Subject: Portable dot peen marking machine for our workshops

We run a chain of truck and trailer workshops. When a chassis is repaired or re-registered, its number has to be struck into the steel again, and hand stamps give crooked, shallow numbers. We want a portable dot peen marking machine that one mechanic carries to the vehicle. We need 500 a year. We own and repair them ourselves.

The marking field is 130 x 30 mm, with the point moving at 50 mm/s. A 17-character number should take no more than a minute, with dots at least 0.1 mm deep in mild steel. The mechanic enters the number at the machine or brings it on a USB stick; there will be no computer beside it.

The machine must hold itself on steel, lying flat or on an upright chassis rail whose web is 120 mm high or more, and work in either position. Some numbers go on welded pads up to 4 mm proud of the rail. Keep it within 380 x 160 x 300 mm and 10 kg.

Our bays are dry but dusty, and many have no compressed air. Each has a 24 V, 9.2 A supply with a two-pin GX16 plug. Average draw should stay within 60 W.

It will be treated roughly. Allow for a 300 N pull on a handle while it is holding, a 200 N lean against the casing, and 200 N on the marking point when somebody sets it down badly. None of these may damage it.

A mechanic must be able to change a worn point within five minutes with hand tools. Bearings, belts or screws, and motors should be catalogue items.

We can pay about 1,200 euros a machine. Your sheet-metal and machining shop would build it. We will fund one dedicated forming tool and no more.

---

**What a chassis rail asks for**

The machine hangs on an upright web as often as it lies flat, so every drive must lift its own load and every grip must work sideways. At the 10 kg limit the weight is about 98 N. The harshest guide load is 200 N on the point at the edge of the field. The harshest frame load is 300 N on a handle, with the feet held fast.

**One box or two**

A separate control box would lighten the head, but it adds a casing, a thick cable and a second thing to carry. I put a 7 inch touch screen and the controller in the head. The box is 250 x 126 x 135 mm, with the stage in its lower half and the board and screen above.

**Holding on without clamps**

Clamps would have to suit every rail section. Switchable permanent magnets hold without power, but they cost more and need a hand at each end to release. I choose two electromagnets, switched by one key, one at each end of the marking field. Each is 50 x 100 x 36 mm, so it fits a 120 mm web.

I estimate 800 N of pull each on thick steel, still to be tested. With friction of 0.15, the pair resists 2 x 800 x 0.15 = 240 N of sliding, against 98 N of weight.

Without power they resist nothing, so on an upright rail a safety strap at each foot backs them up. The foot's 4 mm steel bracket runs out 16 mm past the magnet in a tongue 40 mm wide, with two 10 mm holes. The strap hooks into one, goes round the rail and hooks into the other, clear of the magnet's cable. Weight and a 300 N pull at one handle make 398 N. On a 120 mm web the strap runs at a slant, so its upper end is pulled with 398 x 62 / 50 = 494 N while the magnets keep the feet on the web. With the power cut, the load also tips the machine over the magnets' lower edges. It acts up to about 160 mm off the web, while the strap pulls only 110 x 36 / 62 = 64 mm from that edge. The weight alone then loads one strap with about 98 x 160 / 64 = 245 N, but with the 300 N pull it is 398 x 160 / 64 = 995 N, and both grow on a taller web. So without power the straps are there for the weight, not for a pull on a handle as well. I ask for straps and 6 mm hooks rated for at least 1,000 N, which leaves room for drawing them tight. With that load at both hooks, straight towards the web and 10 mm past the magnet, the tongue sees 2,000 x 10 / 107 = 187 MPa, below the steel's yield of 235 MPa. The two straps are bought and come loose with the machine, so they are not drawn.

Each foot slides 5 mm down and 10 mm up from the level setting, which covers a 4 mm pad. Four M4 screws clamp it. At roughly 2.5 kN each they hold 4 x 2,500 x 0.15 = 1,500 N by friction. A sheet-steel window plate slides on the same legs. It rests on the work and sets the gap under the point.

A 300 N sideways pull puts 150 N on each leg. With the feet down, the legs' lower screws stand 143 mm above the steel. There two 11.2 mm countersinks weaken the 60 x 6 mm aluminium plate, and it sees 150 x 143 / 226 = 95 MPa, against a yield of about 240 MPa.

**Moving the point**

Lead screws would hold position on a wall with the power off. Each needs a nut, a coupling and end bearings, which the price does not favour. Toothed belts with 16-tooth pulleys give 32 mm a turn, so 50 mm/s is only 94 rpm.

| Axis | Pull needed on a wall | Working pull | Holding pull |
|---|---|---|---|
| X | 20 N | 26 N | 0.42 N m / 5.09 mm = 82 N |
| Y | 10 N | 25 N | 0.26 N m / 5.09 mm = 51 N |

X has the smaller margin. Its spare 6 N accelerates about 2 kg at 3 m/s², enough for short steps between dots. The Y motor rides on the X carriage. Its 0.22 kg costs 2.2 N and saves a longer, shared belt path.

**Rods that survive a bad set-down**

The X rods are 46 mm apart. At the rear of the field the point lies 14 mm outside the rear rod, so 200 N becomes 200 x 60 / 46 = 261 N on that rod. Taken as one load in the middle of the 210 mm span, it gives 261 x 210 / 4 / 98 = 140 MPa in a 10 mm hardened rod, and about 0.5 mm of deflection. An 8 mm rod would deflect 2.4 times as much.

The point also sits 10 mm to one side of the carriage, so the worst X bush takes about 201 N against its 372 N rating. The Y span is only 88 mm, so 8 mm rods do there: the worse one takes 200 x 30 / 40 = 150 N, against its bush's 431 N, and sees 150 x 88 / 4 / 50 = 66 MPa. Even unhardened, shaft steel yields only above 300 MPa.

Polyurethane rings stop an overrun 2 mm past the X limits and 2.5 mm past the Y limits.

**A blow without air**

A pneumatic stylus would need a compressor in many bays. A solenoid runs from the 24 V already there. Its coil has 520 turns and 4.1 ohms, driven in 7 ms pulses. At 1.3 A rms it makes 1.3² x 4.1 = 7 W of heat.

I expect about 0.06 J a blow. With a dynamic hardness near 1,800 N/mm², that displaces 60 / 1,800 = 0.033 mm³. Under a 90 degree point with a 0.3 mm flat, this is a dot about 0.18 mm deep.

The point rests 4 mm above the work and has 5.5 mm of free stroke. The return spring holds it back with 0.8 N/mm x 4 mm = 3.2 N, about ten times the weight of plunger and pin, so it returns in any position.

**The part that wears**

The carbide pin is loose. It runs only in the stainless steel nose and merely touches the plunger. Unscrewing the nose by its 10 mm flats releases pin and spring, and nothing needs aligning afterwards. A pin fixed to the plunger would need both guides in line, and the stylus opened for each change.

**Made at 500 a year**

Cover, end panels, brackets and window plate are laser-cut and bent. Leg plates and the 10 mm stage frame are laser-cut, then drilled and tapped. Carriages and end blocks are milled from 6061, because their bores must be reamed parallel. The stylus body, pole cap and plunger are turned from free-cutting steel, which also carries the magnetic flux.

The one paid tool goes to the handle: 1,000 a year in PA6-GF30, with draft and a cored grip. The bobbin is turned, since a second mould is ruled out.

Motors, belts, pulleys, bushes, screen, switches and driver modules are bought.

**Leads that travel**

Three high-flex leads serve the Y motor, Y sensor and stylus. They climb a mast on the X carriage and roll over the shield in a loop of 24 mm radius, 7.5 times the thickest lead. This avoids a drag chain. The magnet cables pass through clips on the legs, with slack for the foot setting.

**Building and opening it**

Bushes are bonded in the carriages and cure with the rods through them. The Y guide goes under the X carriage, and that assembly under the frame. Each belt is laid on slack, drawn tight in slots with a spring balance, and locked. Legs, stylus, window plate, feet, shield, board and ends follow.

The cover comes last, on four screws. Its leads are long enough to set it down in front of the box while plugged in.

**Verdicts and weak spots**

- Field: met, 130 x 30 mm.
- Speed: met by calculation, 50 mm/s on both axes on a wall.
- One minute a number: to be tested. About 510 dots at 0.05 s each take 26 s.
- Dot depth: to be tested, about 0.18 mm expected.
- Entry at the machine and USB: met in hardware, by touch screen and USB socket; the firmware is not part of this design and must be written before release.
- Holding on flat and upright steel: to be tested. **A power failure releases the magnets**, so without its straps the machine would fall off an upright rail. Each foot has an anchorage for a safety strap, as magnetic drills have. Before release both straps must be tried with the power cut, against falling and against tipping off the web; strapping costs the mechanic some time at each set-up. Without power the straps are reckoned for the weight alone, not for a 300 N pull on a handle as well.
- 4 mm pads: met, 5 mm available.
- Size: met, at most about 368 x 138 x 284 mm of the 380 x 160 x 300 mm allowed, with strap tongues, cable bows and the window plate fully down.
- Mass: met on estimate. The budget is 7.5 kg; adding up the pieces gives nearer 8.2 kg. I allow 0.4 kg more for the two loose straps, 8.6 kg in all.
- Supply and draw: 24 V without compressed air is met; the 60 W is not yet shown. Magnets 28 W, motors 12 W, stylus 7 W and screen 3 W make 50 W, leaving 10 W for the board. Its relays, driver and converter losses and the USB stick have still to be added up.
- Handle pull: the legs see 95 MPa, but the machine may slide at 300 N because friction gives only 240 N. To be tested for damage. On a wall a downward pull falls almost wholly on the foot nearest that handle, which can slip at only 800 x 0.15 - 49 = 71 N. So before release the safety straps, drawn tight, must be shown to keep the machine from falling under the pull and its weight, 300 + 98 = 398 N, at either handle.
- Casing lean: to be tested. The shield's edge backs most of the front sheet's length after 0.7 mm, but the lower rim is backed only at its ends, by the legs.
- Load on the point: by calculation, rods and bushes hold a push along the pin. A slanted push is to be tested, and so are pin, plunger and rubber seat ring, which carry the load too.
- Point change in five minutes: to be tested; two spanners do it.
- Dust: to be tested. The underside is open, and only the bushes' wipers protect the guides.
- Catalogue bearings, belts and motors: met, with LM10UU and LM8LUU bushes, GT2 belts and NEMA 17 steppers.
- Own repairs: to be tried in a workshop. Most parts unscrew or unplug, but the potted coils are changed with their magnet or stylus body, and the bonded bushes with their carriages.
- One tool: met, the handle mould.
- Price: not costed. Parts and labour must be added up against the 1,200 euros before release. Belts, open-loop steppers, one box and plain electromagnets serve it.

There is no brake or encoder. After a stop on a wall a carriage sinks slowly to its buffers, and lost steps show only at the next homing, so the firmware must home before and after every number. The stylus coil has a pulse limit and a fuse but no thermal cut-out. Its temperature over many numbers in a row must be measured, and a cut-out added if it overheats. The cover's edges are brushed by hand, which costs labour.

design.py (build123d, millimetres) builds the pieces and their assembly, and ends with product, the parts list, where each made piece names the folder of its shop programs. Its other words: bodies: what moves as one, the first standing still; joins: how the copies of a body hold; joints: a tree, each at 0 in the pose drawn; holds_by: the pair that keeps a setting, or hand, or load; lifted: off the floor for this move; stops: copies that meet at the end of a range; couples: gears, screws, belts and cables; followers: pushed along until they touch; springs: their two ends; cables: drawn only; order: each copy with the way it comes from, and how far; show: about six seconds of the product at work; window: a spring in windows of both bodies; digs: goes into the ground; in_place: wound, tied or threaded where it sits; yearly: how many are made in a year; spec: the ratings, loads, sizes and flows of such a product; aside: pushed off its place meanwhile; drives: what moves each axis; tools: tool points with their payload. Part 1 of 3:

FILE: design.py
"""Portable electric dot peen marker: touch screen, belt-driven XY stage, solenoid stylus and two magnet feet."""

import math

from build123d import *


# ---------------------------------------------------------------- standards
PITCH = {2.5: 0.45, 3: 0.5, 4: 0.7, 5: 0.8, 8: 1.25}  # ISO 261 coarse
FINE_PITCH = 1
CLEARANCE = {2.5: 2.7, 3: 3.4, 4: 4.5, 5: 5.5, 8: 9}  # ISO 273 medium; fine for M2.5
COUNTERBORE = {3: 6, 4: 8}
COUNTERSINK = {4: 9, 5: 11.2}  # ISO 10642
SOCKET_HEAD = {3: (5.5, 2.5), 4: (7, 3)}  # ISO 4762: head, key
BUTTON_HEAD = {2.5: (4.7, 1.4, 1.5), 3: (5.7, 1.65, 2), 4: (7.6, 2.2, 2.5)}  # ISO 7380: head, height, key
PAN_HEAD = {3: (5.6, 2.4), 5: (9.5, 3.7)}  # ISO 7045: head, height
LOCK_WASHER_BORE, LOCK_WASHER_D, LOCK_WASHER_T = 8.1, 12.7, 2  # DIN 7980 M8
CLINCH_HOLE = 5.4  # self-clinching nut M4
DOWEL_D, DOWEL_L, DOWEL_DEPTH, DOWEL_MOUTH = 3, 8, 4.3, 3.6  # ISO 2338
DOWEL_SLOT_W, DOWEL_FLOAT = DOWEL_D + 0.03, 1
REAM_STOCK, REAM_RUNOUT = 0.2, 0.6
LEAD_IN = 0.5
PANEL_PLAY = 0.2

# ---------------------------------------------------------------- axes
X_TRAVEL = 130
Y_TRAVEL = 30
PIN_STROKE = 5.5
STYLUS_X, STYLUS_Y = 10, -15
TIP_GAP = 4

# ---------------------------------------------------------------- box
BOX_L, BOX_W, BOX_H = 250, 126, 135
BOX_Z = 125
TOP_Z = BOX_Z + BOX_H
PANEL_T, PANEL_R = 2, 2
PANEL_X = BOX_L / 2 - PANEL_T
SKIRT_W, SKIRT_H = 82, 19
TAB_Y0, TAB_Y1, TAB_L = 46, 60, 16
COVER_T, COVER_R = 1.5, 1.5
COVER_SEAM = 0.4
COVER_EDGE = 0.25
COVER_L = 2 * (PANEL_X - COVER_SEAM)
COVER_SCREW_X, COVER_SCREW_Y = 116.5, 54
TAB_HOLES = [(BOX_L / 2 - COVER_SCREW_X, s * COVER_SCREW_Y, BOX_H - COVER_T) for s in (-1, 1)]
SCREEN_X, SCREEN_L, SCREEN_W = -25, 156, 90
KEY_X, KEY_PITCH, KEY_D = 85, 30, 8
START_Y, START_Z, START_D = 48, 234, 16
USB_Y, USB_Z, USB_W, USB_H = -4, 209.5, 16.5, 19
PANEL_SCREW_YS, PANEL_SCREW_Z = (-33, 45), 187
INLET_Y, INLET_Z, INLET_D = 22, 210, 16  # GX16 socket
FUSE_Y, FUSE_Z, FUSE_D = INLET_Y, 234, 12
ROCKER_Y, ROCKER_Z, ROCKER_CUT = -12, 245, (19.2, 13)

HANDLE_Y, HANDLE_Z = 11, 160
HANDLE_L, HANDLE_W, HANDLE_H = 98, 16, 31
HANDLE_KNEE, HANDLE_TIP_L = 7, 74
HANDLE_ARCH_L, HANDLE_ROOF_L, HANDLE_ARCH_H = 70, 62, 23.5
HANDLE_HOLES, HANDLE_FLOOR = 84, 4
HANDLE_SCREW_YS = [HANDLE_Y + s * HANDLE_HOLES / 2 for s in (-1, 1)]
HANDLE_WALL, HANDLE_RIB = 3, 2  # cored from behind
HANDLE_DRAFT = 1.5

# ---------------------------------------------------------------- legs and feet
WINDOW_T, WINDOW_R = 3, 3
WINDOW_SPAN, WINDOW_PLATE_W, WINDOW_ARM_H = 230, 70, 84
WINDOW_L, WINDOW_W, WINDOW_CORNER = 172, 49, 4
FIXTURE_XS, FIXTURE_Y, FIXTURE_D = (-98, -82, 20, 55, 101), 30, 4
SLOT_PITCH = 24
WINDOW_SLOT = (52.5, 76.5)  # the lower end stops the head with its point 1.5 above the work
WINDOW_SCREW_Z = 55
LEG_X = WINDOW_SPAN / 2
LEG_T, LEG_W = 6, 60
LEG_Z, LEG_H = 48, 128  # ends
LEG_SCREW_Y, LEG_SCREW_ZS = 20, (138, 168)
LEG_ARM_Z, LEG_ARM_H, LEG_ARM_PLAY, NUT_RELIEF_D = 132, 12, 0.3, 10
CLIP_W, CLIP_T, CLIP_GRIP, CLIP_REACH, CLIP_SCREW_Y = 10, 1.2, 2.4, 8, 53.5  # nylon P-clip
MAGNET_CABLE_D, WASHER_T = 5, 0.8
BRACKET_T = 4
BRACKET_R = 4
BRACKET_H, BRACKET_TOE, BRACKET_FOOT_W, BRACKET_NECK = 60, 36.5, 80, 9
TONGUE_TOE, TONGUE_W, TONGUE_CORNER = 63, 40, 5
STRAP_HOLE_X, STRAP_HOLE_PITCH, STRAP_HOLE_D = 54, 20, 10  # for 6 mm hooks, clear of the magnet's side
BRACKET_SLOT = (54, 89)
BRACKET_SCREW_ZS = (64, 84)
MAGNET_X = 143
MAGNET_W, MAGNET_L, MAGNET_H, MAGNET_EDGE = 50, 100, 36, 0.8
MAGNET_BOLT_PITCH, MAGNET_TAP = 52, 14
POLE_W, GROOVE_W, GROOVE_DEPTH, GROOVE_CORNER = 16, 40, 26, 5.5
GROOVE_END = (MAGNET_BOLT_PITCH + GROOVE_W) / 2
POTTING_T, POTTING_SIDE, POTTING_SETBACK = 4, 1, 0.3
MAGNET_LEAD_D, MAGNET_LEAD_X, MAGNET_LEAD_Z = 7, 14, 14
MAGNET_SPLICE_Y = MAGNET_BOLT_PITCH / 2 + math.sqrt((GROOVE_W / 2 - POTTING_SIDE) ** 2 - MAGNET_LEAD_X ** 2)
MAGNET_BOLTS = [(0, s * MAGNET_BOLT_PITCH / 2, MAGNET_H) for s in (-1, 1)]
MAGNET_LEAD = [(MAGNET_LEAD_X, MAGNET_L / 2, MAGNET_LEAD_Z)]

# ---------------------------------------------------------------- drive parts of both axes
MOTOR_SIDE, MOTOR_HOLES, MOTOR_PILOT = 42.3, 31, 22  # NEMA 17
MOTOR_SHAFT_D, MOTOR_SHAFT_L, MOTOR_FLAT = 5, 24, 2
MOTOR_FRONT, MOTOR_REAR, MOTOR_LEAD = 8, 9, 5
X_MOTOR_L, Y_MOTOR_L = 40, 34
MOTOR_CORNERS = [(a * MOTOR_HOLES / 2, b * MOTOR_HOLES / 2) for a in (-1, 1) for b in (-1, 1)]
BELT_PITCH, BELT_W, BELT_BACK, BELT_LAND = 2, 6, 0.376, 0.254  # GT2
BELT_TOOTH = [(-0.68, 0), (-0.48, 0.47), (-0.22, 0.7), (0.22, 0.7), (0.48, 0.47), (0.68, 0)]
PULLEY_TEETH, PULLEY_FLANGE, PULLEY_FACE, PULLEY_HUB = 16, 13, 7, 6
PULLEY_R = PULLEY_TEETH * BELT_PITCH / (2 * math.pi)
PULLEY_W = PULLEY_FACE + 2
BELT_DROP = MOTOR_SHAFT_L - PULLEY_W / 2
IDLER_W, IDLER_SPACER, IDLER_SPACER_D = 10, 8, 8  # the spacer's foot bridges the Y idler's slot
ANCHOR_L, ANCHOR_T, ANCHOR_H, ANCHOR_OFFSET = 16, 7.5, 16, 1.1
ANCHOR_GROOVES, ANCHOR_GROOVE_D = 7, 1.5
ANCHOR_SCREW_PITCH, CLAMP_SCREW_PITCH = 9.6, 10
CLAMP_T, CLAMP_GAP, CLAMP_H = 1.5, 0.55, 15.6
ANCHOR_HOLES = [(s * ANCHOR_SCREW_PITCH / 2, 0, ANCHOR_H) for s in (-1, 1)]
ANCHOR_TAPS = [(0, ANCHOR_T / 2, (ANCHOR_H + s * CLAMP_SCREW_PITCH) / 2) for s in (-1, 1)]
SENSOR_W, SENSOR_T, SENSOR_BACK, SENSOR_FRONT, SENSOR_HOLES = 13.4, 6, 3, 13, 8
FLAG_T, FLAG_R, FLAG_DIP = 1.5, 1, 3
BUFFER_GRIP, ROD_EDGE = 0.3, 0.8
BOND_GAP = 0.02  # a ball bush in its H7 seat

# ---------------------------------------------------------------- X axis
X_ROD_D, X_ROD_PITCH, X_ROD_Z = 10, 46, 166
X_MID = -22
X_ROD_YS = [X_MID - X_ROD_PITCH / 2, X_MID + X_ROD_PITCH / 2]
X_ROD_L = 2 * LEG_X - 1
X_BUSH = dict(bore=X_ROD_D, d=19, length=29, span=22, groove=1.3, root=18)  # LM10UU
X_BUSH_PITCH = 37
X_BUFFER = 5
FRAME_T = 10
FRAME_Z = PANEL_SCREW_Z - FRAME_T / 2
DECK_Z = FRAME_Z + FRAME_T
X_BLOCK_T, X_BLOCK_Z, X_BLOCK_FRONT, X_BLOCK_CUT = 10, 130, -55, 25
X_BLOCK_H = FRAME_Z - X_BLOCK_Z
X_BLOCK_X = LEG_X - X_BLOCK_T / 2
X_BLOCK_TAP = 7.5
X_BLOCK_RODS = [(X_BLOCK_T / 2, y, X_ROD_Z - X_BLOCK_Z) for y in X_ROD_YS]
X_BLOCK_LEG_TAPS = [(X_BLOCK_T / 2, s * LEG_SCREW_Y, z - X_BLOCK_Z) for z in LEG_SCREW_ZS for s in (-1, 1)]
X_BLOCK_TOP_TAPS = [(0, y, X_BLOCK_H) for y in (-24, 13)]
X_BLOCK_LOCKS = [(0, y, X_BLOCK_H) for y in X_ROD_YS]
X_MOTOR_X, X_IDLER_X = 84, -96
BRIDGE_T, BRIDGE_L, BRIDGE_W, BRIDGE_SCREWS, TENSION_TRAVEL = 4, 43, 66, (26, 52), 4
X_MOTOR_Z = DECK_Z + BRIDGE_T
X_BELT_Z = X_MOTOR_Z - BELT_DROP
RAIL_W, RAIL_GAP, RAIL_GAP_X = 12, 40, (-88, 104)
FRAME_END_Y, FRAME_CORNER = (-60, 50), 3
FRAME_END_TAP = 10
X_SENSOR_X, X_SENSOR_Y = -108, 39
SHIELD_SCREWS = [(-100, -48), (50, -48), (-116, 24), (116, 24)]
FRAME_BLOCK_HOLES = [(s * X_BLOCK_X, y, FRAME_T) for s in (-1, 1) for _, y, _ in X_BLOCK_TOP_TAPS]
FRAME_KEY_HOLES = [(s * X_BLOCK_X, y, FRAME_T) for s in (-1, 1) for y in X_ROD_YS]
FRAME_BRIDGE_TAPS = [(X_MOTOR_X + a * BRIDGE_SCREWS[0] / 2, X_MID + b * BRIDGE_SCREWS[1] / 2, FRAME_T) for a in (-1, 1) for b in (-1, 1)]
FRAME_M3_TAPS = [(x, y, FRAME_T) for x, y in [*SHIELD_SCREWS, (X_IDLER_X, X_MID), *[(X_SENSOR_X, X_SENSOR_Y + s * SENSOR_HOLES / 2) for s in (-1, 1)]]]
FRAME_END_TAPS = {side: [(side * PANEL_X, y, FRAME_T / 2) for y in PANEL_SCREW_YS] for side in (-1, 1)}
X_LUG_T = 19.3
X_CARRIAGE_L, X_CARRIAGE_W, X_CARRIAGE_H, X_CARRIAGE_Z = X_BUSH_PITCH + X_LUG_T, 72, 27, 152
X_CHANNEL_W, X_WEB_W, X_NOTCH_R = 21, 11, 5.5  # the notch's corners end short of the circlips
X_WEB_H = X_BELT_Z - ANCHOR_H / 2 - X_CARRIAGE_Z
X_CARRIAGE_TAP, ANCHOR_TAP = 11.5, 10
X_CARRIAGE_BORES = [(X_CARRIAGE_L / 2, s * X_ROD_PITCH / 2, X_ROD_Z - X_CARRIAGE_Z) for s in (-1, 1)]
X_CARRIAGE_TAPS = [(a * 21, b * 6, 0) for a in (-1, 1) for b in (-1, 1)]
X_CARRIAGE_DOWELS = [(s * 12.5, 0, 0) for s in (-1, 1)]
X_CARRIAGE_ANCHOR_TAPS = [(x, ANCHOR_OFFSET, X_WEB_H) for x, _, _ in ANCHOR_HOLES]
X_FLAG_W, X_FLAG_FOOT, X_FLAG_H, X_FLAG_HOLES = 10, 21, 29, (8.5, 16.5)

# ---------------------------------------------------------------- Y axis
Y_ROD_D, Y_ROD_PITCH = 8, 40
Y_BUSH = dict(bore=Y_ROD_D, d=15, length=45, span=35, groove=1.1, root=14.3)  # LM8LUU
Y_BUFFER = 4
Y_PLATE_W, Y_PLATE_L, Y_PLATE_T, Y_PLATE_CORNER = 66, 116, 6, 3
Y_PLATE_Z = X_CARRIAGE_Z - Y_PLATE_T
Y_ROD_Z = Y_BELT_Z = X_CARRIAGE_Z - BELT_DROP
Y_PULLEY_Y = 36
IDLER_SLACK, IDLER_TAKE_UP = 6, 1  # the belt passes a flange with the idler 3.7 inward
IDLER_SLOT_Y = (IDLER_SLACK - IDLER_TAKE_UP) / 2 - Y_PULLEY_Y
NUT_POCKET = (5.7, 15, 2.6)
Y_BLOCK_L, Y_BLOCK_T, Y_BLOCK_H, Y_BLOCK_Y, Y_BLOCK_SINK = 62, 10, 20.5, 49, 5.8
Y_BLOCK_Z = Y_PLATE_Z - Y_BLOCK_H
Y_ROD_L = 2 * Y_BLOCK_Y + Y_BLOCK_T
Y_SENSOR_Z, Y_SENSOR_TAP = 139, 5
Y_BLOCK_RODS = [(s * Y_ROD_PITCH / 2, Y_BLOCK_T / 2, Y_ROD_Z - Y_BLOCK_Z) for s in (-1, 1)]
Y_BLOCK_LOCKS = [(s * Y_ROD_PITCH / 2, 0, Y_BLOCK_H) for s in (-1, 1)]
Y_BLOCK_HOLES = [(s * 9, 0, 0) for s in (-1, 1)]
Y_BLOCK_CLIP_TAPS = [(0, Y_BLOCK_T / 2, 6.5)]
Y_BLOCK_SENSOR_TAPS = [(Y_BLOCK_L / 2, 0, Y_SENSOR_Z - Y_BLOCK_Z + s * SENSOR_HOLES / 2) for s in (-1, 1)]
X_FLAG_X = -(Y_PLATE_W - X_FLAG_W) / 2
X_FLAG_Y = X_SENSOR_Y + FLAG_T / 2
MAST_X, MAST_Y, MAST_W, MAST_H, MAST_ARM = 36, 39, 15, 90, 20
MAST_FOOT, MAST_FOOT_W, MAST_NECK, MAST_HOLES = 13, 32, 5, (9, 24)
MAST_WAIST, TIE_W, TIE_T, TIE_H, TIE_REACH, LEADS_T = 11, 2.5, 1, 46, 15, 3.4
Y_PLATE_MOTOR_HOLES = [(x, Y_PULLEY_Y + y, 0) for x, y in MOTOR_CORNERS]
Y_PLATE_MOTOR_SINK = 3.5
Y_PLATE_CARRIAGE_HOLES = [(x, X_MID + y, 0) for x, y, _ in X_CARRIAGE_TAPS]
Y_PLATE_DOWELS = [(x, X_MID + y, Y_PLATE_T) for x, y, _ in X_CARRIAGE_DOWELS]
Y_PLATE_BLOCK_TAPS = [(x, s * Y_BLOCK_Y, Y_PLATE_T) for s in (-1, 1) for x, _, _ in Y_BLOCK_HOLES]
Y_PLATE_M3_TAPS = [(X_FLAG_X, X_FLAG_Y - y, Y_PLATE_T) for y in X_FLAG_HOLES] + [(MAST_X - MAST_HOLES[0], MAST_Y + s * MAST_HOLES[1] / 2, Y_PLATE_T) for s in (-1, 1)]
Y_CARRIAGE_W, Y_CARRIAGE_L, Y_CARRIAGE_H, Y_CARRIAGE_Z, Y_CHANNEL_W = 60, 32.7, 28, 115, 20
Y_FLOOR_H = Y_BELT_Z - ANCHOR_H / 2 - Y_CARRIAGE_Z
Y_ANCHOR_Y = 1
Y_FLAG_W, Y_FLAG_OUT, Y_FLAG_FINGER, Y_FLAG_HOLE_Z, Y_FLAG_HOLE_PITCH = 20, 7, 4, 5, 12
Y_FLAG_H = Y_SENSOR_Z + FLAG_T / 2 - Y_CARRIAGE_Z
Y_FLAG_TIP = Y_BLOCK_Y - SENSOR_FRONT + FLAG_DIP - Y_TRAVEL / 2
SLIDE_SCREW_PITCH, SLIDE_DOWEL_PITCH, SLIDE_TAP, FLAG_TAP = 24, 22, 7.3, 5.5
Y_CARRIAGE_BORES = [(s * Y_ROD_PITCH / 2, Y_CARRIAGE_L / 2, Y_ROD_Z - Y_CARRIAGE_Z) for s in (-1, 1)]
Y_CARRIAGE_TAPS = [(STYLUS_X + s * SLIDE_SCREW_PITCH / 2, 0, 0) for s in (-1, 1)]
Y_CARRIAGE_DOWELS = [(STYLUS_X, s * SLIDE_DOWEL_PITCH / 2, 0) for s in (-1, 1)]
Y_CARRIAGE_ANCHOR_TAPS = [(ANCHOR_OFFSET, Y_ANCHOR_Y + x, 0) for x, _, _ in ANCHOR_HOLES]
Y_CARRIAGE_FLAG_TAPS = [(Y_CARRIAGE_W / 2, s * Y_FLAG_HOLE_PITCH / 2, Y_FLAG_HOLE_Z) for s in (-1, 1)]

# ---------------------------------------------------------------- stylus
SLIDE_Z, SLIDE_L, SLIDE_PAD_H = 101, 64, 7
SLIDE_H = Y_CARRIAGE_Z - SLIDE_Z
SLIDE_SINK, VENT_D, VENT_DEPTH = 4.2, 3, 6
HOLDER_W, HOLDER_H = 34, 14
HOLDER_Z = SLIDE_Z - HOLDER_H
HOLDER_TAP = 7
HOLDER_HOLES = [(a * 12.5, b * 12.5, 0) for a in (-1, 1) for b in (-1, 1)]
SLIDE_HOLES = [(s * SLIDE_SCREW_PITCH / 2, 0, 0) for s in (-1, 1)]
SLIDE_DOWELS = [(0, s * SLIDE_DOWEL_PITCH / 2, SLIDE_H) for s in (-1, 1)]
SLIDE_VENT = [(0, HOLDER_W / 2, SLIDE_PAD_H / 2)]
BODY_Z, BODY_D, BODY_H, BODY_EDGE = 37, 40, 39, 1
BODY_FLATS, BODY_FLAT_H = 38, 10
NECK_D, NECK_THREAD_L, THREAD_LEAD = 24, 16, 0.7  # stylus thread M24 x 1
NECK_TOP = SLIDE_Z - BODY_Z
CAP_SEAT_D, CAP_T, COIL_BORE, COIL_TOP = 36, 8, 34, 35
PLUNGER_BORE, SLEEVE_D, SLEEVE_L, SLEEVE_GRIP = 14, 16, 20, 0.08  # ISO 3547 plain bush
SEAT_RING, SEAT_POCKET_D = (9, 3), 14.5  # the ring is 0.5 tight in its pocket
SLEEVE_TOP = COIL_TOP + SLEEVE_L
SEAT_POCKET_TOP = SLEEVE_TOP + SEAT_RING[1]
CAP_SCREW_ANGLES, CAP_TAP = (60, 180, 300), 5
STYLUS_LEAD_Z, STYLUS_LEAD_HOLE, TWIN_D = 22, 4.5, 1.5
BOSS_D, BOSS_H, BOSS_EDGE = 24, 9, 2
NOSE_D, NOSE_COLLAR, NOSE_CONE_D, NOSE_CONE_L, NOSE_TIP_D, NOSE_L = 11.5, 5, 7.5, 16, 5, 20
NOSE_THREAD, NOSE_BORE, NOSE_RELIEF_D, NOSE_GUIDE_L = 8, 3.05, 3.5, 16  # M8 x 1
NOSE_FLATS, NOSE_TAP = 10, 11
NOSE_Z = BODY_Z - BOSS_H
PIN_D, PIN_L = 3, 56
PIN_HEAD_D, PIN_HEAD_H = 6, 4  # passes the nose's thread
PIN_TOP = TIP_GAP + PIN_L
STEM_D, STEM_L, HOLLOW_D, HOLLOW_L = 9, 5.5, 8, 18
PLUNGER_Z = PIN_TOP + STEM_L
PLUNGER_L = BODY_Z + SLEEVE_TOP - PLUNGER_Z
RUNNING_PLAY = 0.2  # in the free bush; its press fit and the plunger's chrome take up half
SLIP_PLAY, PLUNGER_FLATS = 0.06, 12.2
CUSHION_D, CUSHION_T = 13, 2
POLE_TOP = PLUNGER_Z - CUSHION_T - PIN_STROKE - BODY_Z
POLE_RECESS_D, POLE_RECESS_L = 10, 4.5  # draws the stem in, and stays 1 clear of its end
SPRING_BORE = NOSE_THREAD - FINE_PITCH
BOBBIN_H, BOBBIN_D, BOBBIN_TUBE, BOBBIN_PLAY, BOBBIN_FLANGE = 26.5, 33.9, 17.2, 0.4, 1.5
COIL_D, SPLICE_ROOM, LEAD_GAP, WIRE_HOLE_D = 30, 2.5, 1.8, 1.2
BOBBIN_Z = BODY_Z + COIL_TOP - BOBBIN_H
BOBBIN_FLAT_X = LEAD_GAP - COIL_BORE / 2
WINDING_Z, WINDING_H = SPLICE_ROOM + BOBBIN_FLANGE, BOBBIN_H - SPLICE_ROOM - 2 * BOBBIN_FLANGE
WIRE_HOLE = [(BOBBIN_TUBE / 2 + 0.8, 0, SPLICE_ROOM)]
SPRING_D, SPRING_WIRE, SPRING_COILS, SPRING_FREE = 5.6, 0.6, 13, 23
SPRING_L = PIN_TOP - PIN_HEAD_H - BODY_Z

# ---------------------------------------------------------------- electrics
SHIELD_T, SHIELD_L, SHIELD_W = 1.2, 244, 121.6
SHIELD_BAY = (60, 13)
MAST_SLOT_L, MAST_SLOT_W = 144, 19
GROMMET_HOLE, GROMMET_BORE, GROMMETS = 8, 5.4, [(x, 55.5) for x in (-114, 114, -99)]
LOOP_TIE_X, LOOP_TIE_Y = MAST_X - TIE_REACH, 19
LOOP_SPARE, FIXED_BEND = 10, 10  # straight lead left at a tie at the ends of travel; radius of the bends that don't move
LOOP_X = LOOP_TIE_X - X_TRAVEL / 4 - LOOP_SPARE
LOOP_FLOOR, LOOP_TOP = DECK_Z + SHIELD_T + LEADS_T / 2, X_CARRIAGE_Z + MAST_H - FLAG_T - LEADS_T / 2
LOOP_R = math.hypot(MAST_Y - LOOP_TIE_Y, LOOP_TOP - LOOP_FLOOR) / 2  # 7.5 diameters of the thickest lead
STANDOFF_HOLE, STANDOFF_H = 4.2, 8
BOARD_X, BOARD_Y, BOARD_Z = -122.3, -58, DECK_Z + STANDOFF_H
BOARD_L, BOARD_W, BOARD_T, BOARD_HOLE = 180, 70, 1.6, 3.2
BOARD_HOLES = [(5, 5), (21, 65), (92, 5), (101, 65), (175, 21), (158, 65)]
DRIVERS = [(148, 36), (124, 36)]
USB_AT = (-1.8, USB_Y - BOARD_Y)
USB_LUGS, USB_LUG_HOLE, POWER_PIN_HOLE = [(x, s * 6.57) for x in (10.29, 15.97) for s in (-1, 1)], 2.3, 1.7
SMALL_PITCH, SIGNAL_PITCH, POWER_PITCH = 2, 2.5, 3.96
JST = {SMALL_PITCH: (3.9, 4.5, 6, 8), SIGNAL_PITCH: (4.9, 5.75, 7, 9.8), POWER_PITCH: (3.9, 8.5, 10.9, 16.5)}  # PH, XH and VH: length past the pins, width, height, height plugged
SOCKET_KINDS = {  # by ways and pitch: leads have the same plug only where a swap does no harm
    (2, SIGNAL_PITCH): {"left start": (32, 64), "right start": (113, 64), "magnet key": (104, 6), "home key": (115, 6)},
    (3, SIGNAL_PITCH): {"x sensor": (45, 64), "y sensor": (126, 57)},
    (4, SIGNAL_PITCH): {"x motor": (168, 28.5), "y motor": (151.3, 54)},
    (2, POWER_PITCH): {"stylus": (140, 57)},
    (3, POWER_PITCH): {"left magnet": (72, 63), "right magnet": (171, 63)},
    (4, POWER_PITCH): {"supply": (168, 8)},
    (2, SMALL_PITCH): {"stop key": (126, 6)},
    (4, SMALL_PITCH): {"screen": (88, 64)},
}
SOCKETS = {name: (*place, *kind) for kind, places in SOCKET_KINDS.items() for name, place in places.items()}
GLASS_L, GLASS_W, GLASS_T, SCREEN_DEPTH = 165, 100, 1.5, 6
GASKET_T, GASKET_SQUEEZED = 1.5, 1
SCREEN_STUDS = [(a * 86, b * 38) for a in (-1, 1) for b in (-1, 1)]
START_BUTTON = dict(d=START_D, bezel_d=18, bezel_h=5, cap_d=15, cap_h=10, depth=15, travel=2)
KEY_BUTTON = dict(d=KEY_D, bezel_d=11, bezel_h=1.5, cap_d=6, cap_h=2.7, depth=11, travel=1)
BUTTON_TAG, TAG_W, TAG_PITCH, TAG_EYE = 4, 2.2, 2.6, 2.5
KEY_WIRE_Z = TOP_Z - KEY_BUTTON["depth"] - TAG_EYE

UP, DOWN, LEFT, RIGHT, FRONT, BACK = (0, 0, 1), (0, 0, -1), (-1, 0, 0), (1, 0, 0), (0, -1, 0), (0, 1, 0)
RISING = (Align.CENTER, Align.CENTER, Align.MIN)
HANGING = (Align.CENTER, Align.CENTER, Align.MAX)


# ================================================================ hole features
def facing(point, normal, x_dir=None):
    """A place on a face, its z pointing out of the face."""
    return Location(Plane(point, x_dir=x_dir, z_dir=normal))


def radial(angle):
    return (math.cos(math.radians(angle)), math.sin(math.radians(angle)), 0)


def on_round(d, angle, z):
    return (d / 2 * radial(angle)[0], d / 2 * radial(angle)[1], z)


def core_depth(size, depth):
    """Depth of the tapping drill under a blind thread."""
    return round(depth + 1.6 * PITCH[size], 1)


def drilled(points, normal, d, depth):
    with Locations(*[facing(p, normal) for p in points]):
        Cylinder(d / 2, depth, align=HANGING, mode=Mode.SUBTRACT)


def tapped_blind(points, normal, size, depth):
    drilled(points, normal, size, depth)
    drilled(points, normal, size - PITCH[size], core_depth(size, depth))


def counterbored(points, normal, size, sink, depth):
    drilled(points, normal, CLEARANCE[size], depth)
    drilled(points, normal, COUNTERBORE[size], sink)


def countersunk(points, normal, d, mouth):
    with Locations(*[facing(p, normal) for p in points]):
        Cone(d / 2, mouth / 2, (mouth - d) / 2, align=HANGING, mode=Mode.SUBTRACT)


def far_side(points, normal, depth):
    return [tuple(Vector(p) - Vector(normal) * depth) for p in points]


def reamed_through(points, normal, d, depth):
    """An H7 bore with a lead-in at both mouths."""
    drilled(points, normal, d, depth)
    countersunk(points, normal, d, d + 2 * LEAD_IN)
    countersunk(far_side(points, normal, depth), -Vector(normal), d, d + 2 * LEAD_IN)


def dowel_holes(points, normal):
    drilled(points, normal, DOWEL_D - REAM_STOCK, DOWEL_DEPTH + REAM_RUNOUT)
    drilled(points, normal, DOWEL_D, DOWEL_DEPTH)
    countersunk(points, normal, DOWEL_D, DOWEL_MOUTH)


def dowel_hole_and_slot(hole, slot):
    """In a top face. The hole places the piece; the slot points at it and only keeps the piece from turning"""
    dowel_holes([hole], UP)
    face = Plane(slot, x_dir=Vector(slot) - Vector(hole), z_dir=UP)
    for width, depth, taper in ((DOWEL_SLOT_W, DOWEL_DEPTH, 0), (DOWEL_MOUTH, LEAD_IN, 45)):
        with BuildSketch(face) as outline:
            SlotCenterToCenter(DOWEL_FLOAT, width)
        extrude(outline.sketch, -depth, taper=taper, mode=Mode.SUBTRACT)


# ================================================================ box
def folded_cover():
    with BuildPart() as cover:
        with BuildSketch(Plane.YZ) as section:
            Rectangle(BOX_W, BOX_H, align=(Align.CENTER, Align.MAX))
            with Locations((0, -COVER_T)):
                Rectangle(BOX_W - 2 * COVER_T, BOX_H, align=(Align.CENTER, Align.MAX), mode=Mode.SUBTRACT)
            fillet(section.vertices().group_by(Axis.Y)[-2], COVER_R)
            fillet(section.vertices().group_by(Axis.Y)[-1], COVER_R + COVER_T)
        extrude(amount=COVER_L / 2, both=True)
        with BuildSketch():
            with Locations((SCREEN_X, 0)):
                RectangleRounded(SCREEN_L, SCREEN_W, 1)
            with Locations((KEY_X, 0)), GridLocations(0, KEY_PITCH, 1, 3):
                Circle((KEY_D + PANEL_PLAY) / 2)
            with GridLocations(2 * COVER_SCREW_X, 2 * COVER_SCREW_Y, 2, 2):
                Circle(CLEARANCE[4] / 2)
        extrude(amount=-COVER_T, mode=Mode.SUBTRACT)
    return cover.part


def make_cover():
    """The edges that a hand meets are broken: the outside of both ends and of the screen's opening, and both sides of the lower rims."""
    with BuildPart() as cover:
        add(folded_cover())
        left, *_, right = cover.edges().group_by(Axis.X)
        ends = (left + right).filter_by(lambda e: min(-e.center().Z, BOX_W / 2 - abs(e.center().Y)) < COVER_T - COVER_EDGE)
        rims = cover.edges().filter_by(Axis.X).group_by(Axis.Z)[0]
        opening = cover.faces().sort_by(Axis.Z)[-1].inner_wires().sort_by(SortBy.LENGTH)[-1].edges()
        chamfer(ends + rims + opening, COVER_EDGE)
    return cover.part


def make_screen_gasket():
    with BuildPart() as gasket:
        with BuildSketch():
            RectangleRounded(GLASS_L, GLASS_W, 1)
            RectangleRounded(SCREEN_L + 1, SCREEN_W + 1, 1, mode=Mode.SUBTRACT)
        extrude(amount=GASKET_T)
    return gasket.part


def end_panel_blank(hand):
    """What both ends share. The outer face lies on x = 0, the tabs for the cover point to +x, and hand is the way of the product's y."""
    tab_top = BOX_H - COVER_T
    root = tab_top - PANEL_R - 2 * PANEL_T
    with BuildPart() as panel:
        with BuildSketch(Plane.YZ):
            Polygon((0, -SKIRT_H), (SKIRT_W / 2, -SKIRT_H), (BOX_W / 2, 0), (BOX_W / 2, root), (TAB_Y0 - PANEL_T, root), (TAB_Y0 - PANEL_T, BOX_H), (0, BOX_H), align=None)
            with Locations((TAB_Y0 - PANEL_T / 2, root)):
                Circle(PANEL_T / 2, mode=Mode.SUBTRACT)  # bend relief
            mirror(about=Plane.YZ)
            with Locations(*[(hand * y, PANEL_SCREW_Z - BOX_Z) for y in PANEL_SCREW_YS]):
                Circle(CLEARANCE[5] / 2, mode=Mode.SUBTRACT)
            with Locations(*[(hand * y, HANDLE_Z - BOX_Z) for y in HANDLE_SCREW_YS]):
                Circle(CLINCH_HOLE / 2, mode=Mode.SUBTRACT)
        extrude(amount=PANEL_T)
        with BuildSketch(Plane.XZ.offset(TAB_Y0), Plane.XZ.offset(-TAB_Y1)):
            with BuildLine():
                FilletPolyline((0, root), (0, tab_top), (TAB_L, tab_top), radius=PANEL_R + PANEL_T)
                Line((TAB_L, tab_top), (TAB_L, tab_top - PANEL_T))
                FilletPolyline((TAB_L, tab_top - PANEL_T), (PANEL_T, tab_top - PANEL_T), (PANEL_T, root), radius=PANEL_R)
                Line((PANEL_T, root), (0, root))
            make_face()
        extrude(amount=TAB_Y1 - TAB_Y0)
        drilled(TAB_HOLES, UP, CLINCH_HOLE, PANEL_T)
    return panel.part


def make_left_panel():
    with BuildPart() as panel:
        add(end_panel_blank(1))
        with BuildSketch(Plane.YZ):
            with Locations((START_Y, START_Z - BOX_Z)):
                Circle((START_D + PANEL_PLAY) / 2)
            with Locations((USB_Y, USB_Z - BOX_Z)):
                RectangleRounded(USB_W, USB_H, 0.5)  # stacked USB A socket
        extrude(amount=PANEL_T, mode=Mode.SUBTRACT)
    return panel.part


def make_right_panel():
    """Fitted half a turn round, so its y runs against the product's."""
    with BuildPart() as panel:
        add(end_panel_blank(-1))
        with BuildSketch(Plane.YZ):  # second start button, supply socket, fuse and main switch
            for y, z, d in ((START_Y, START_Z, START_D), (INLET_Y, INLET_Z, INLET_D), (FUSE_Y, FUSE_Z, FUSE_D)):
                with Locations((-y, z - BOX_Z)):
                    Circle((d + PANEL_PLAY) / 2)
            with Locations((-ROCKER_Y, ROCKER_Z - BOX_Z)):
                Rectangle(*ROCKER_CUT)
        extrude(amount=PANEL_T, mode=Mode.SUBTRACT)
    return panel.part


def handle_envelope():
    """The bow's outside with its arch still filled; it stands on the panel at z = 0."""
    lean = math.tan(math.radians(HANDLE_DRAFT))
    with BuildPart() as bow:
        with BuildSketch(Plane.YZ) as side:
            half = [(HANDLE_L / 2, 0), (HANDLE_L / 2 - HANDLE_KNEE * lean, HANDLE_KNEE), (HANDLE_TIP_L / 2, HANDLE_H)]
            Polygon(*half, *[(-y, z) for y, z in half[::-1]], align=None)
            fillet(side.vertices().filter_by(lambda v: v.Y > 1), 4)
        extrude(amount=HANDLE_W, both=True)
        with BuildSketch(Plane.XZ):
            Trapezoid(HANDLE_W, HANDLE_H + 1, 90 - HANDLE_DRAFT, align=(Align.CENTER, Align.MIN))
        extrude(amount=HANDLE_L, both=True, mode=Mode.INTERSECT)
        fillet(bow.edges().filter_by(lambda e: abs(e.center().X) > 1 and e.center().Z > 1), 1.5)
    return bow.part


def handle_hollow():
    """The arch for the fingers and the three pockets that core out the grip."""
    pitch = (HANDLE_ROOF_L + 3 * HANDLE_RIB) / 3
    with BuildPart() as hollow:
        with BuildSketch(Plane.YZ) as arch:
            Polygon((HANDLE_ARCH_L / 2, 0), (HANDLE_ROOF_L / 2, HANDLE_ARCH_H), (-HANDLE_ROOF_L / 2, HANDLE_ARCH_H), (-HANDLE_ARCH_L / 2, 0), align=None)
            fillet(arch.vertices().group_by(Axis.Y)[-1], 3)
        extrude(amount=HANDLE_W, both=True)
        with BuildSketch(), GridLocations(0, pitch, 1, 3):
            RectangleRounded(HANDLE_W - 2 * HANDLE_WALL, pitch - HANDLE_RIB / 2, 2)
        extrude(amount=HANDLE_H - HANDLE_WALL, taper=HANDLE_DRAFT)
        fillet(hollow.edges().group_by(Axis.Z)[-1], 1)
    return hollow.part


def handle_screw_wells():
    lean = math.tan(math.radians(HANDLE_DRAFT / 2))
    with BuildPart() as wells, GridLocations(0, HANDLE_HOLES, 1, 2):
        Cone(CLEARANCE[4] / 2, CLEARANCE[4] / 2 + HANDLE_FLOOR * lean, HANDLE_FLOOR, align=RISING)
        with Locations((0, 0, HANDLE_FLOOR)):
            Cone(COUNTERBORE[4] / 2, COUNTERBORE[4] / 2 + HANDLE_H * lean, HANDLE_H, align=RISING)
    return wells.part


def make_handle():
    with BuildPart() as handle:
        add(handle_envelope())
        add(handle_hollow(), mode=Mode.SUBTRACT)
        add(handle_screw_wells(), mode=Mode.SUBTRACT)
    return handle.part


# ================================================================ legs and feet
def angle_section(foot, height, t, r):
    """Section of a sheet with one square bend, its heel at the origin."""
    with BuildSketch() as section:
        Polygon((0, 0), (foot, 0), (foot, t), (t, t), (t, height), (0, height), align=None)
        fillet(section.vertices().sort_by_distance((t, t, 0))[0], r)
        fillet(section.vertices().sort_by_distance((0, 0, 0))[0], r + t)
    return section.sketch


def make_window_plate():
    with BuildPart() as plate:
        extrude(Plane.XZ * Pos(-LEG_X, 0) * angle_section(LEG_X, WINDOW_ARM_H, WINDOW_T, WINDOW_R), WINDOW_PLATE_W / 2, both=True)
        mirror(about=Plane.YZ)
        with BuildSketch():
            with Locations((STYLUS_X, 0)):
                RectangleRounded(WINDOW_L, WINDOW_W, WINDOW_CORNER)
            with Locations(*[(x, s * FIXTURE_Y) for x in FIXTURE_XS for s in (-1, 1)]):
                Circle(FIXTURE_D / 2)
        extrude(amount=WINDOW_T, mode=Mode.SUBTRACT)
        with BuildSketch(Plane.YZ), Locations((0, sum(WINDOW_SLOT) / 2)), GridLocations(SLOT_PITCH, 0, 2, 1):
            SlotCenterToCenter(WINDOW_SLOT[1] - WINDOW_SLOT[0], CLEARANCE[4], rotation=90)
        extrude(amount=LEG_X, both=True, mode=Mode.SUBTRACT)
    return plate.part


def make_leg():
    """Its inner face lies on x = 0. Two arms back the cover's lower corners, and one carries a cable clip"""
    with BuildPart() as leg:
        with BuildSketch(Plane.YZ):
            RectangleRounded(LEG_W, LEG_H, 2, align=(Align.CENTER, Align.MIN))
            with Locations((0, LEG_ARM_Z - LEG_Z)):
                RectangleRounded(BOX_W - 2 * (COVER_T + LEG_ARM_PLAY), LEG_ARM_H, 3)
            with Locations((0, HANDLE_Z - LEG_Z)), GridLocations(HANDLE_HOLES - 2 * HANDLE_Y, 0, 2, 1):
                Circle(NUT_RELIEF_D / 2, mode=Mode.SUBTRACT)  # clears the handle's front nut
        extrude(amount=LEG_T)
        drilled(leg_holes([LEG_ARM_Z], CLIP_SCREW_Y), RIGHT, 4, LEG_T)
        drilled(leg_holes((WINDOW_SCREW_Z, *BRACKET_SCREW_ZS), SLOT_PITCH / 2), RIGHT, 4, LEG_T)
        drilled(leg_holes(LEG_SCREW_ZS, LEG_SCREW_Y), RIGHT, CLEARANCE[5], LEG_T)
        countersunk(leg_holes(LEG_SCREW_ZS, LEG_SCREW_Y), RIGHT, CLEARANCE[5], COUNTERSINK[5])
    return leg.part


def leg_holes(heights, y):
    return [(LEG_T, s * y, z - LEG_Z) for z in heights for s in (-1, 1)]


def make_foot_bracket():
    """Its tongue stands out past the magnet and takes both hooks of a safety strap."""
    with BuildPart() as bracket:
        extrude(Plane.XZ * angle_section(BRACKET_TOE, BRACKET_H, BRACKET_T, BRACKET_R), LEG_W / 2, both=True)
        fillet(bracket.edges().filter_by(Axis.X).group_by(Axis.Z)[-1], 2)
        with BuildSketch(), Locations((BRACKET_NECK, 0)):
            RectangleRounded(BRACKET_TOE - BRACKET_NECK, BRACKET_FOOT_W, 1.5, align=(Align.MIN, Align.CENTER))
            RectangleRounded(TONGUE_TOE - BRACKET_NECK, TONGUE_W, TONGUE_CORNER, align=(Align.MIN, Align.CENTER))
        extrude(amount=BRACKET_T)
        drilled([(MAGNET_X - LEG_X - LEG_T, y, BRACKET_T) for _, y, _ in MAGNET_BOLTS], UP, CLEARANCE[8], BRACKET_T)
        drilled([(STRAP_HOLE_X, s * STRAP_HOLE_PITCH / 2, BRACKET_T) for s in (-1, 1)], UP, STRAP_HOLE_D, BRACKET_T)
        with BuildSketch(Plane.YZ), Locations((0, sum(BRACKET_SLOT) / 2 - MAGNET_H)), GridLocations(SLOT_PITCH, 0, 2, 1):
            SlotCenterToCenter(BRACKET_SLOT[1] - BRACKET_SLOT[0], CLEARANCE[4], rotation=90)
        extrude(amount=BRACKET_T, mode=Mode.SUBTRACT)
    return bracket.part


def coil_groove():
    """Runs round the middle pole; its square rear corners take the cable's end and the splices"""
    with BuildSketch() as groove:
        SlotCenterToCenter(MAGNET_BOLT_PITCH, GROOVE_W, rotation=90)
        RectangleRounded(GROOVE_W, GROOVE_END, GROOVE_CORNER, align=(Align.CENTER, Align.MIN))
        SlotCenterToCenter(MAGNET_BOLT_PITCH, POLE_W, rotation=90, mode=Mode.SUBTRACT)
    return groove.sketch


def make_magnet_body():
    with BuildPart() as body:
        with BuildSketch():
            RectangleRounded(MAGNET_W, MAGNET_L, 1)
        extrude(amount=MAGNET_H)
        chamfer(body.edges().group_by(Axis.Z)[-1], MAGNET_EDGE)
        extrude(coil_groove(), GROOVE_DEPTH, mode=Mode.SUBTRACT)
        tapped_blind(MAGNET_BOLTS, UP, 8, MAGNET_TAP)
        drilled(MAGNET_LEAD, BACK, MAGNET_LEAD_D, POLE_W / 2)
    return body.part


def make_magnet_coil():
    """Drawn with its wrap of tape, as it lies on the groove's floor."""
    with BuildPart() as coil:
        with BuildSketch(Plane.XY.offset(POTTING_T)):
            SlotCenterToCenter(MAGNET_BOLT_PITCH, GROOVE_W - 2 * POTTING_SIDE, rotation=90)
            SlotCenterToCenter(MAGNET_BOLT_PITCH, POLE_W + 2 * POTTING_SIDE, rotation=90, mode=Mode.SUBTRACT)
        extrude(amount=GROOVE_DEPTH - POTTING_T)
    return coil.part


def make_potting():
    """Fills the groove round the coil, the splices and the end of the cable's sheath."""
    with BuildPart() as potting:
        extrude(Plane.XY.offset(POTTING_SETBACK) * coil_groove(), GROOVE_DEPTH - POTTING_SETBACK)
        add(make_magnet_coil(), mode=Mode.SUBTRACT)
        drilled(MAGNET_LEAD, BACK, MAGNET_CABLE_D, MAGNET_L / 2 - MAGNET_SPLICE_Y)
    return potting.part


# ================================================================ stage
def make_stage_frame():
    end_w = PANEL_X - LEG_X + X_BLOCK_T
    with BuildPart() as frame:
        with BuildSketch() as plan:
            with Locations((0, X_MID)):
                Rectangle(2 * PANEL_X, RAIL_GAP + 2 * RAIL_W)
            with Locations((0, sum(FRAME_END_Y) / 2)), GridLocations(2 * PANEL_X - end_w, 0, 2, 1):
                Rectangle(end_w, FRAME_END_Y[1] - FRAME_END_Y[0])
            with Locations((sum(RAIL_GAP_X) / 2, X_MID)):
                Rectangle(RAIL_GAP_X[1] - RAIL_GAP_X[0], RAIL_GAP, mode=Mode.SUBTRACT)
            fillet(plan.vertices(), FRAME_CORNER)
        extrude(amount=FRAME_T)
        drilled(FRAME_BLOCK_HOLES, UP, CLEARANCE[4], FRAME_T)
        countersunk(FRAME_BLOCK_HOLES, UP, CLEARANCE[4], COUNTERSINK[4])
        drilled(FRAME_KEY_HOLES, UP, CLEARANCE[4], FRAME_T)  # way to the rods' set screws
        drilled(FRAME_BRIDGE_TAPS, UP, 4, FRAME_T)
        drilled(FRAME_M3_TAPS, UP, 3, FRAME_T)
        for side, points in FRAME_END_TAPS.items():
            tapped_blind(points, (side, 0, 0), 5, FRAME_END_TAP)
    return frame.part


def make_x_end_block():
    with BuildPart() as block:
        with BuildSketch(Plane.YZ):
            Polygon((X_BLOCK_FRONT + X_BLOCK_CUT, 0), (LEG_W / 2, 0), (LEG_W / 2, X_BLOCK_H), (X_BLOCK_FRONT, X_BLOCK_H), (X_BLOCK_FRONT, X_BLOCK_CUT), align=None)
        extrude(amount=X_BLOCK_T / 2, both=True)
        reamed_through(X_BLOCK_RODS, RIGHT, X_ROD_D, X_BLOCK_T)
        drilled(X_BLOCK_LEG_TAPS, RIGHT, 5, X_BLOCK_T)
        tapped_blind(X_BLOCK_TOP_TAPS, UP, 4, X_BLOCK_TAP)
        drilled(X_BLOCK_LOCKS, UP, 4, FRAME_Z - X_ROD_Z)
    return block.part


def guide_rod(d, length):
    with BuildPart() as rod:
        Cylinder(d / 2, length)
        chamfer(rod.edges().filter_by(GeomType.CIRCLE), ROD_EDGE)
    return rod.part


def make_x_rod():
    return guide_rod(X_ROD_D, X_ROD_L)


def make_y_rod():
    return guide_rod(Y_ROD_D, Y_ROD_L)


def make_motor_bridge():
    with BuildPart() as bridge:
        with BuildSketch():
            RectangleRounded(BRIDGE_L, BRIDGE_W, 3)
            Circle((MOTOR_PILOT + 0.3) / 2, mode=Mode.SUBTRACT)  # NEMA 17 face
            with Locations(*MOTOR_CORNERS):
                Circle(CLEARANCE[3] / 2, mode=Mode.SUBTRACT)
            with GridLocations(*BRIDGE_SCREWS, 2, 2):
                SlotCenterToCenter(TENSION_TRAVEL, CLEARANCE[4], mode=Mode.SUBTRACT)
        extrude(amount=BRIDGE_T)
    return bridge.part


def make_x_carriage():
    """Four lugs for the bushes, a notch each side for their circlips, and a channel for belt and pulleys."""
    with BuildPart() as carriage:
        with BuildSketch():
            Rectangle(X_CARRIAGE_L, X_CARRIAGE_W)
            with GridLocations(0, X_WEB_W + X_CARRIAGE_W, 1, 2):
                RectangleRounded(X_BUSH_PITCH - X_LUG_T, X_CARRIAGE_W, X_NOTCH_R, mode=Mode.SUBTRACT)
        extrude(amount=X_CARRIAGE_H)
        with Locations((0, 0, X_WEB_H)):
            Box(X_CARRIAGE_L, X_CHANNEL_W, X_CARRIAGE_H, align=RISING, mode=Mode.SUBTRACT)
        reamed_through(X_CARRIAGE_BORES, RIGHT, X_BUSH["d"], X_CARRIAGE_L)
        tapped_blind(X_CARRIAGE_TAPS, DOWN, 4, X_CARRIAGE_TAP)
        tapped_blind(X_CARRIAGE_ANCHOR_TAPS, UP, 3, ANCHOR_TAP)
        dowel_holes(X_CARRIAGE_DOWELS, DOWN)
    return carriage.part


def make_y_plate():
    with BuildPart() as plate:
        with BuildSketch():
            RectangleRounded(Y_PLATE_W, Y_PLATE_L, Y_PLATE_CORNER)
            with Locations((0, Y_PULLEY_Y)):
                Circle((MOTOR_PILOT + 0.1) / 2, mode=Mode.SUBTRACT)  # NEMA 17 face
            with Locations((0, IDLER_SLOT_Y)):
                SlotCenterToCenter(IDLER_SLACK + IDLER_TAKE_UP, CLEARANCE[3], rotation=90, mode=Mode.SUBTRACT)
        extrude(amount=Y_PLATE_T)
        with BuildSketch(Plane.XY.offset(Y_PLATE_T)), Locations((0, IDLER_SLOT_Y)):
            RectangleRounded(*NUT_POCKET[:2], 1.5)  # keeps the idler's nut from turning
        extrude(amount=-NUT_POCKET[2], mode=Mode.SUBTRACT)
        countersunk([(0, Y_PULLEY_Y, Y_PLATE_T)], UP, MOTOR_PILOT, MOTOR_PILOT + 2 * LEAD_IN)
        counterbored(Y_PLATE_MOTOR_HOLES, DOWN, 3, Y_PLATE_MOTOR_SINK, Y_PLATE_T)
        drilled(Y_PLATE_CARRIAGE_HOLES, DOWN, CLEARANCE[4], Y_PLATE_T)
        countersunk(Y_PLATE_CARRIAGE_HOLES, DOWN, CLEARANCE[4], COUNTERSINK[4])
        dowel_hole_and_slot(*Y_PLATE_DOWELS)
        drilled(Y_PLATE_DOWELS[:1], UP, DOWEL_D - REAM_STOCK, Y_PLATE_T)
        drilled(Y_PLATE_BLOCK_TAPS, UP, 4, Y_PLATE_T)
        drilled(Y_PLATE_M3_TAPS, UP, 3, Y_PLATE_T)
    return plate.part


def make_y_end_block():
    with BuildPart() as block:
        Box(Y_BLOCK_L, Y_BLOCK_T, Y_BLOCK_H, align=RISING)
        reamed_through(Y_BLOCK_RODS, BACK, Y_ROD_D, Y_BLOCK_T)
        drilled(Y_BLOCK_LOCKS, UP, 4, Y_PLATE_Z - Y_ROD_Z)
        counterbored(Y_BLOCK_HOLES, DOWN, 4, Y_BLOCK_SINK, Y_BLOCK_H)
        drilled(Y_BLOCK_CLIP_TAPS, BACK, 4, Y_BLOCK_T)
        tapped_blind(Y_BLOCK_SENSOR_TAPS, RIGHT, 3, Y_SENSOR_TAP)
    return block.part

def make_y_carriage():
    with BuildPart() as carriage:
        Box(Y_CARRIAGE_W, Y_CARRIAGE_L, Y_CARRIAGE_H, align=RISING)
        with Locations((0, 0, Y_FLOOR_H)):
            Box(Y_CHANNEL_W, Y_CARRIAGE_L, Y_CARRIAGE_H, align=RISING, mode=Mode.SUBTRACT)
        reamed_through(Y_CARRIAGE_BORES, BACK, Y_BUSH["d"], Y_CARRIAGE_L)
        drilled(Y_CARRIAGE_TAPS[:1], DOWN, 4, Y_FLOOR_H)
        tapped_blind(Y_CARRIAGE_TAPS[1:], DOWN, 4, SLIDE_TAP)
        dowel_holes(Y_CARRIAGE_DOWELS, DOWN)
        drilled(Y_CARRIAGE_ANCHOR_TAPS, DOWN, 3, Y_FLOOR_H)
        tapped_blind(Y_CARRIAGE_FLAG_TAPS, RIGHT, 3, FLAG_TAP)
    return carriage.part


def make_belt_anchor():
    """Stands inside the belt's loop; the grooves of its +y face take seven GT2 teeth."""
    with BuildPart() as anchor:
        with BuildSketch():
            Rectangle(ANCHOR_L, ANCHOR_T)
            with Locations((0, ANCHOR_T / 2)), GridLocations(BELT_PITCH, 0, ANCHOR_GROOVES, 1):
                Circle(ANCHOR_GROOVE_D / 2, mode=Mode.SUBTRACT)
        extrude(amount=ANCHOR_H)
        drilled(ANCHOR_HOLES, UP, CLEARANCE[3], ANCHOR_H)
        drilled(ANCHOR_TAPS, BACK, 3, ANCHOR_T)
    return anchor.part


def make_belt_clamp():
    with BuildPart() as clamp:
        with BuildSketch():
            RectangleRounded(ANCHOR_L, CLAMP_H, 1.5)
            with GridLocations(0, CLAMP_SCREW_PITCH, 1, 2):
                Circle(3.2 / 2, mode=Mode.SUBTRACT)
        extrude(amount=CLAMP_T)
    return clamp.part


def make_x_flag():
    with BuildPart() as flag:
        extrude(Plane.XZ * angle_section(X_FLAG_FOOT, X_FLAG_H, FLAG_T, FLAG_R), X_FLAG_W / 2, both=True)
        drilled([(x, 0, FLAG_T) for x in X_FLAG_HOLES], UP, CLEARANCE[3], FLAG_T)
    return flag.part


def make_y_flag():
    """The long leg lies on the carriage's side; the finger of the short one dips into the fork."""
    with BuildPart() as flag:
        extrude(Plane.XZ * angle_section(Y_FLAG_H, Y_FLAG_OUT, FLAG_T, FLAG_R), Y_FLAG_W / 2, both=True)
        with Locations((0, 0, Y_FLAG_OUT)):
            Box(FLAG_T, Y_FLAG_TIP, Y_FLAG_FINGER, align=(Align.MIN, Align.MIN, Align.MAX))
        drilled([(Y_FLAG_H - Y_FLAG_HOLE_Z, s * Y_FLAG_HOLE_PITCH / 2, FLAG_T) for s in (-1, 1)], UP, CLEARANCE[3], FLAG_T)
    return flag.part


def make_cable_mast():
    """The leads climb its inside and leave level under its arm; the foot's screws stand out from under the arm."""
    with BuildPart() as mast:
        extrude(Plane.XZ * angle_section(MAST_FOOT, MAST_H / 2, FLAG_T, FLAG_R), MAST_W / 2, both=True)
        extrude(Plane((0, 0, MAST_H), x_dir=RIGHT, z_dir=BACK) * angle_section(MAST_ARM, MAST_H / 2, FLAG_T, FLAG_R), MAST_W / 2, both=True)
        with BuildSketch(), Locations((MAST_NECK, 0)):
            RectangleRounded(MAST_FOOT - MAST_NECK, MAST_FOOT_W, 1.5, align=(Align.MIN, Align.CENTER))
        extrude(amount=FLAG_T)
        with Locations(*mast_ties()), GridLocations(0, MAST_W, 1, 2):
            Box(2 * FLAG_T, MAST_W - MAST_WAIST, TIE_W + 0.5, mode=Mode.SUBTRACT)  # seats of the cable ties
        drilled([(MAST_HOLES[0], s * MAST_HOLES[1] / 2, FLAG_T) for s in (-1, 1)], UP, CLEARANCE[3], FLAG_T)
    return mast.part


def mast_ties():
    return [facing((0, 0, TIE_H), UP, RIGHT), facing((TIE_REACH, 0, MAST_H), RIGHT, DOWN)]


def make_shield():
    with BuildPart() as shield:
        with BuildSketch() as plan:
            Rectangle(SHIELD_L, SHIELD_W)
            with Locations(SHIELD_BAY):
                Rectangle(SHIELD_L, SHIELD_W, align=(Align.MIN, Align.MAX), mode=Mode.SUBTRACT)  # bay of the X motor
            fillet(plan.vertices(), 2)
            with Locations((MAST_X - 3, MAST_Y)):
                RectangleRounded(MAST_SLOT_L, MAST_SLOT_W, 2, mode=Mode.SUBTRACT)
            with Locations(*GROMMETS):
                Circle(GROMMET_HOLE / 2, mode=Mode.SUBTRACT)
                Rectangle(GROMMET_BORE, GROMMET_HOLE, align=(Align.CENTER, Align.MIN), mode=Mode.SUBTRACT)  # a cable lifts out with its plug on
            with Locations(*SHIELD_SCREWS):
                Circle(CLEARANCE[3] / 2, mode=Mode.SUBTRACT)
            with Locations((BOARD_X, BOARD_Y)), Locations(*BOARD_HOLES):
                Circle(STANDOFF_HOLE / 2, mode=Mode.SUBTRACT)
            with Locations((LOOP_TIE_X, LOOP_TIE_Y)), GridLocations(0, MAST_WAIST + 2 * TIE_T, 1, 2):
                Rectangle(TIE_W + 0.5, 2 * TIE_T, mode=Mode.SUBTRACT)
        extrude(amount=SHIELD_T)
    return shield.part


def make_controller_board():
    with BuildPart() as board:
        with BuildSketch():
            Rectangle(BOARD_L, BOARD_W, align=(Align.MIN, Align.MIN))
            with Locations(*BOARD_HOLES):
                Circle(BOARD_HOLE / 2, mode=Mode.SUBTRACT)
            for ways in (2, 3, 4):
                with Locations(*SOCKET_KINDS[ways, POWER_PITCH].values()), GridLocations(POWER_PITCH, 0, ways, 1):
                    Circle(POWER_PIN_HOLE / 2, mode=Mode.SUBTRACT)
            with Locations(USB_AT), Locations(*USB_LUGS):
                Circle(USB_LUG_HOLE / 2, mode=Mode.SUBTRACT)
        extrude(amount=BOARD_T)
    return board.part


# ================================================================ stylus
def make_slide():
    with BuildPart() as slide:
        Box(HOLDER_W, HOLDER_W, SLIDE_PAD_H, align=RISING)
        with Locations((0, 0, SLIDE_PAD_H)):
            Box(HOLDER_W, SLIDE_L, SLIDE_H - SLIDE_PAD_H, align=RISING)
        counterbored(SLIDE_HOLES, DOWN, 4, SLIDE_SINK, SLIDE_H)
        tapped_blind(HOLDER_HOLES, DOWN, 3, HOLDER_TAP)
        dowel_hole_and_slot(*SLIDE_DOWELS)
        drilled([(0, 0, 0)], DOWN, VENT_D, VENT_DEPTH)  # vents the room behind the plunger
        drilled(SLIDE_VENT, BACK, VENT_D - 1, HOLDER_W / 2)
    return slide.part


def make_holder():
    with BuildPart() as holder:
        with BuildSketch():
            RectangleRounded(HOLDER_W, HOLDER_W, 0.5)
            Circle(NECK_D / 2, mode=Mode.SUBTRACT)  # M24 x 1
        extrude(amount=HOLDER_H)
        drilled(HOLDER_HOLES, DOWN, CLEARANCE[3], HOLDER_H)
    return holder.part


def body_outside():
    r, neck = BODY_D / 2, NECK_D / 2
    return [(r - LEAD_IN, 0), (r, LEAD_IN), (r, BODY_H - BODY_EDGE), (r - BODY_EDGE, BODY_H), (neck, BODY_H), (neck, NECK_TOP - THREAD_LEAD), (neck - THREAD_LEAD, NECK_TOP)]


def body_inside():
    seat, coil, sleeve, pocket = CAP_SEAT_D / 2, COIL_BORE / 2, SLEEVE_D / 2, SEAT_POCKET_D / 2
    return [(seat + LEAD_IN, 0), (seat, LEAD_IN), (seat, CAP_T), (coil, CAP_T), (coil, COIL_TOP),
            (sleeve + LEAD_IN, COIL_TOP), (sleeve, COIL_TOP + LEAD_IN), (sleeve, SLEEVE_TOP), (pocket, SLEEVE_TOP), (pocket, SEAT_POCKET_TOP)]
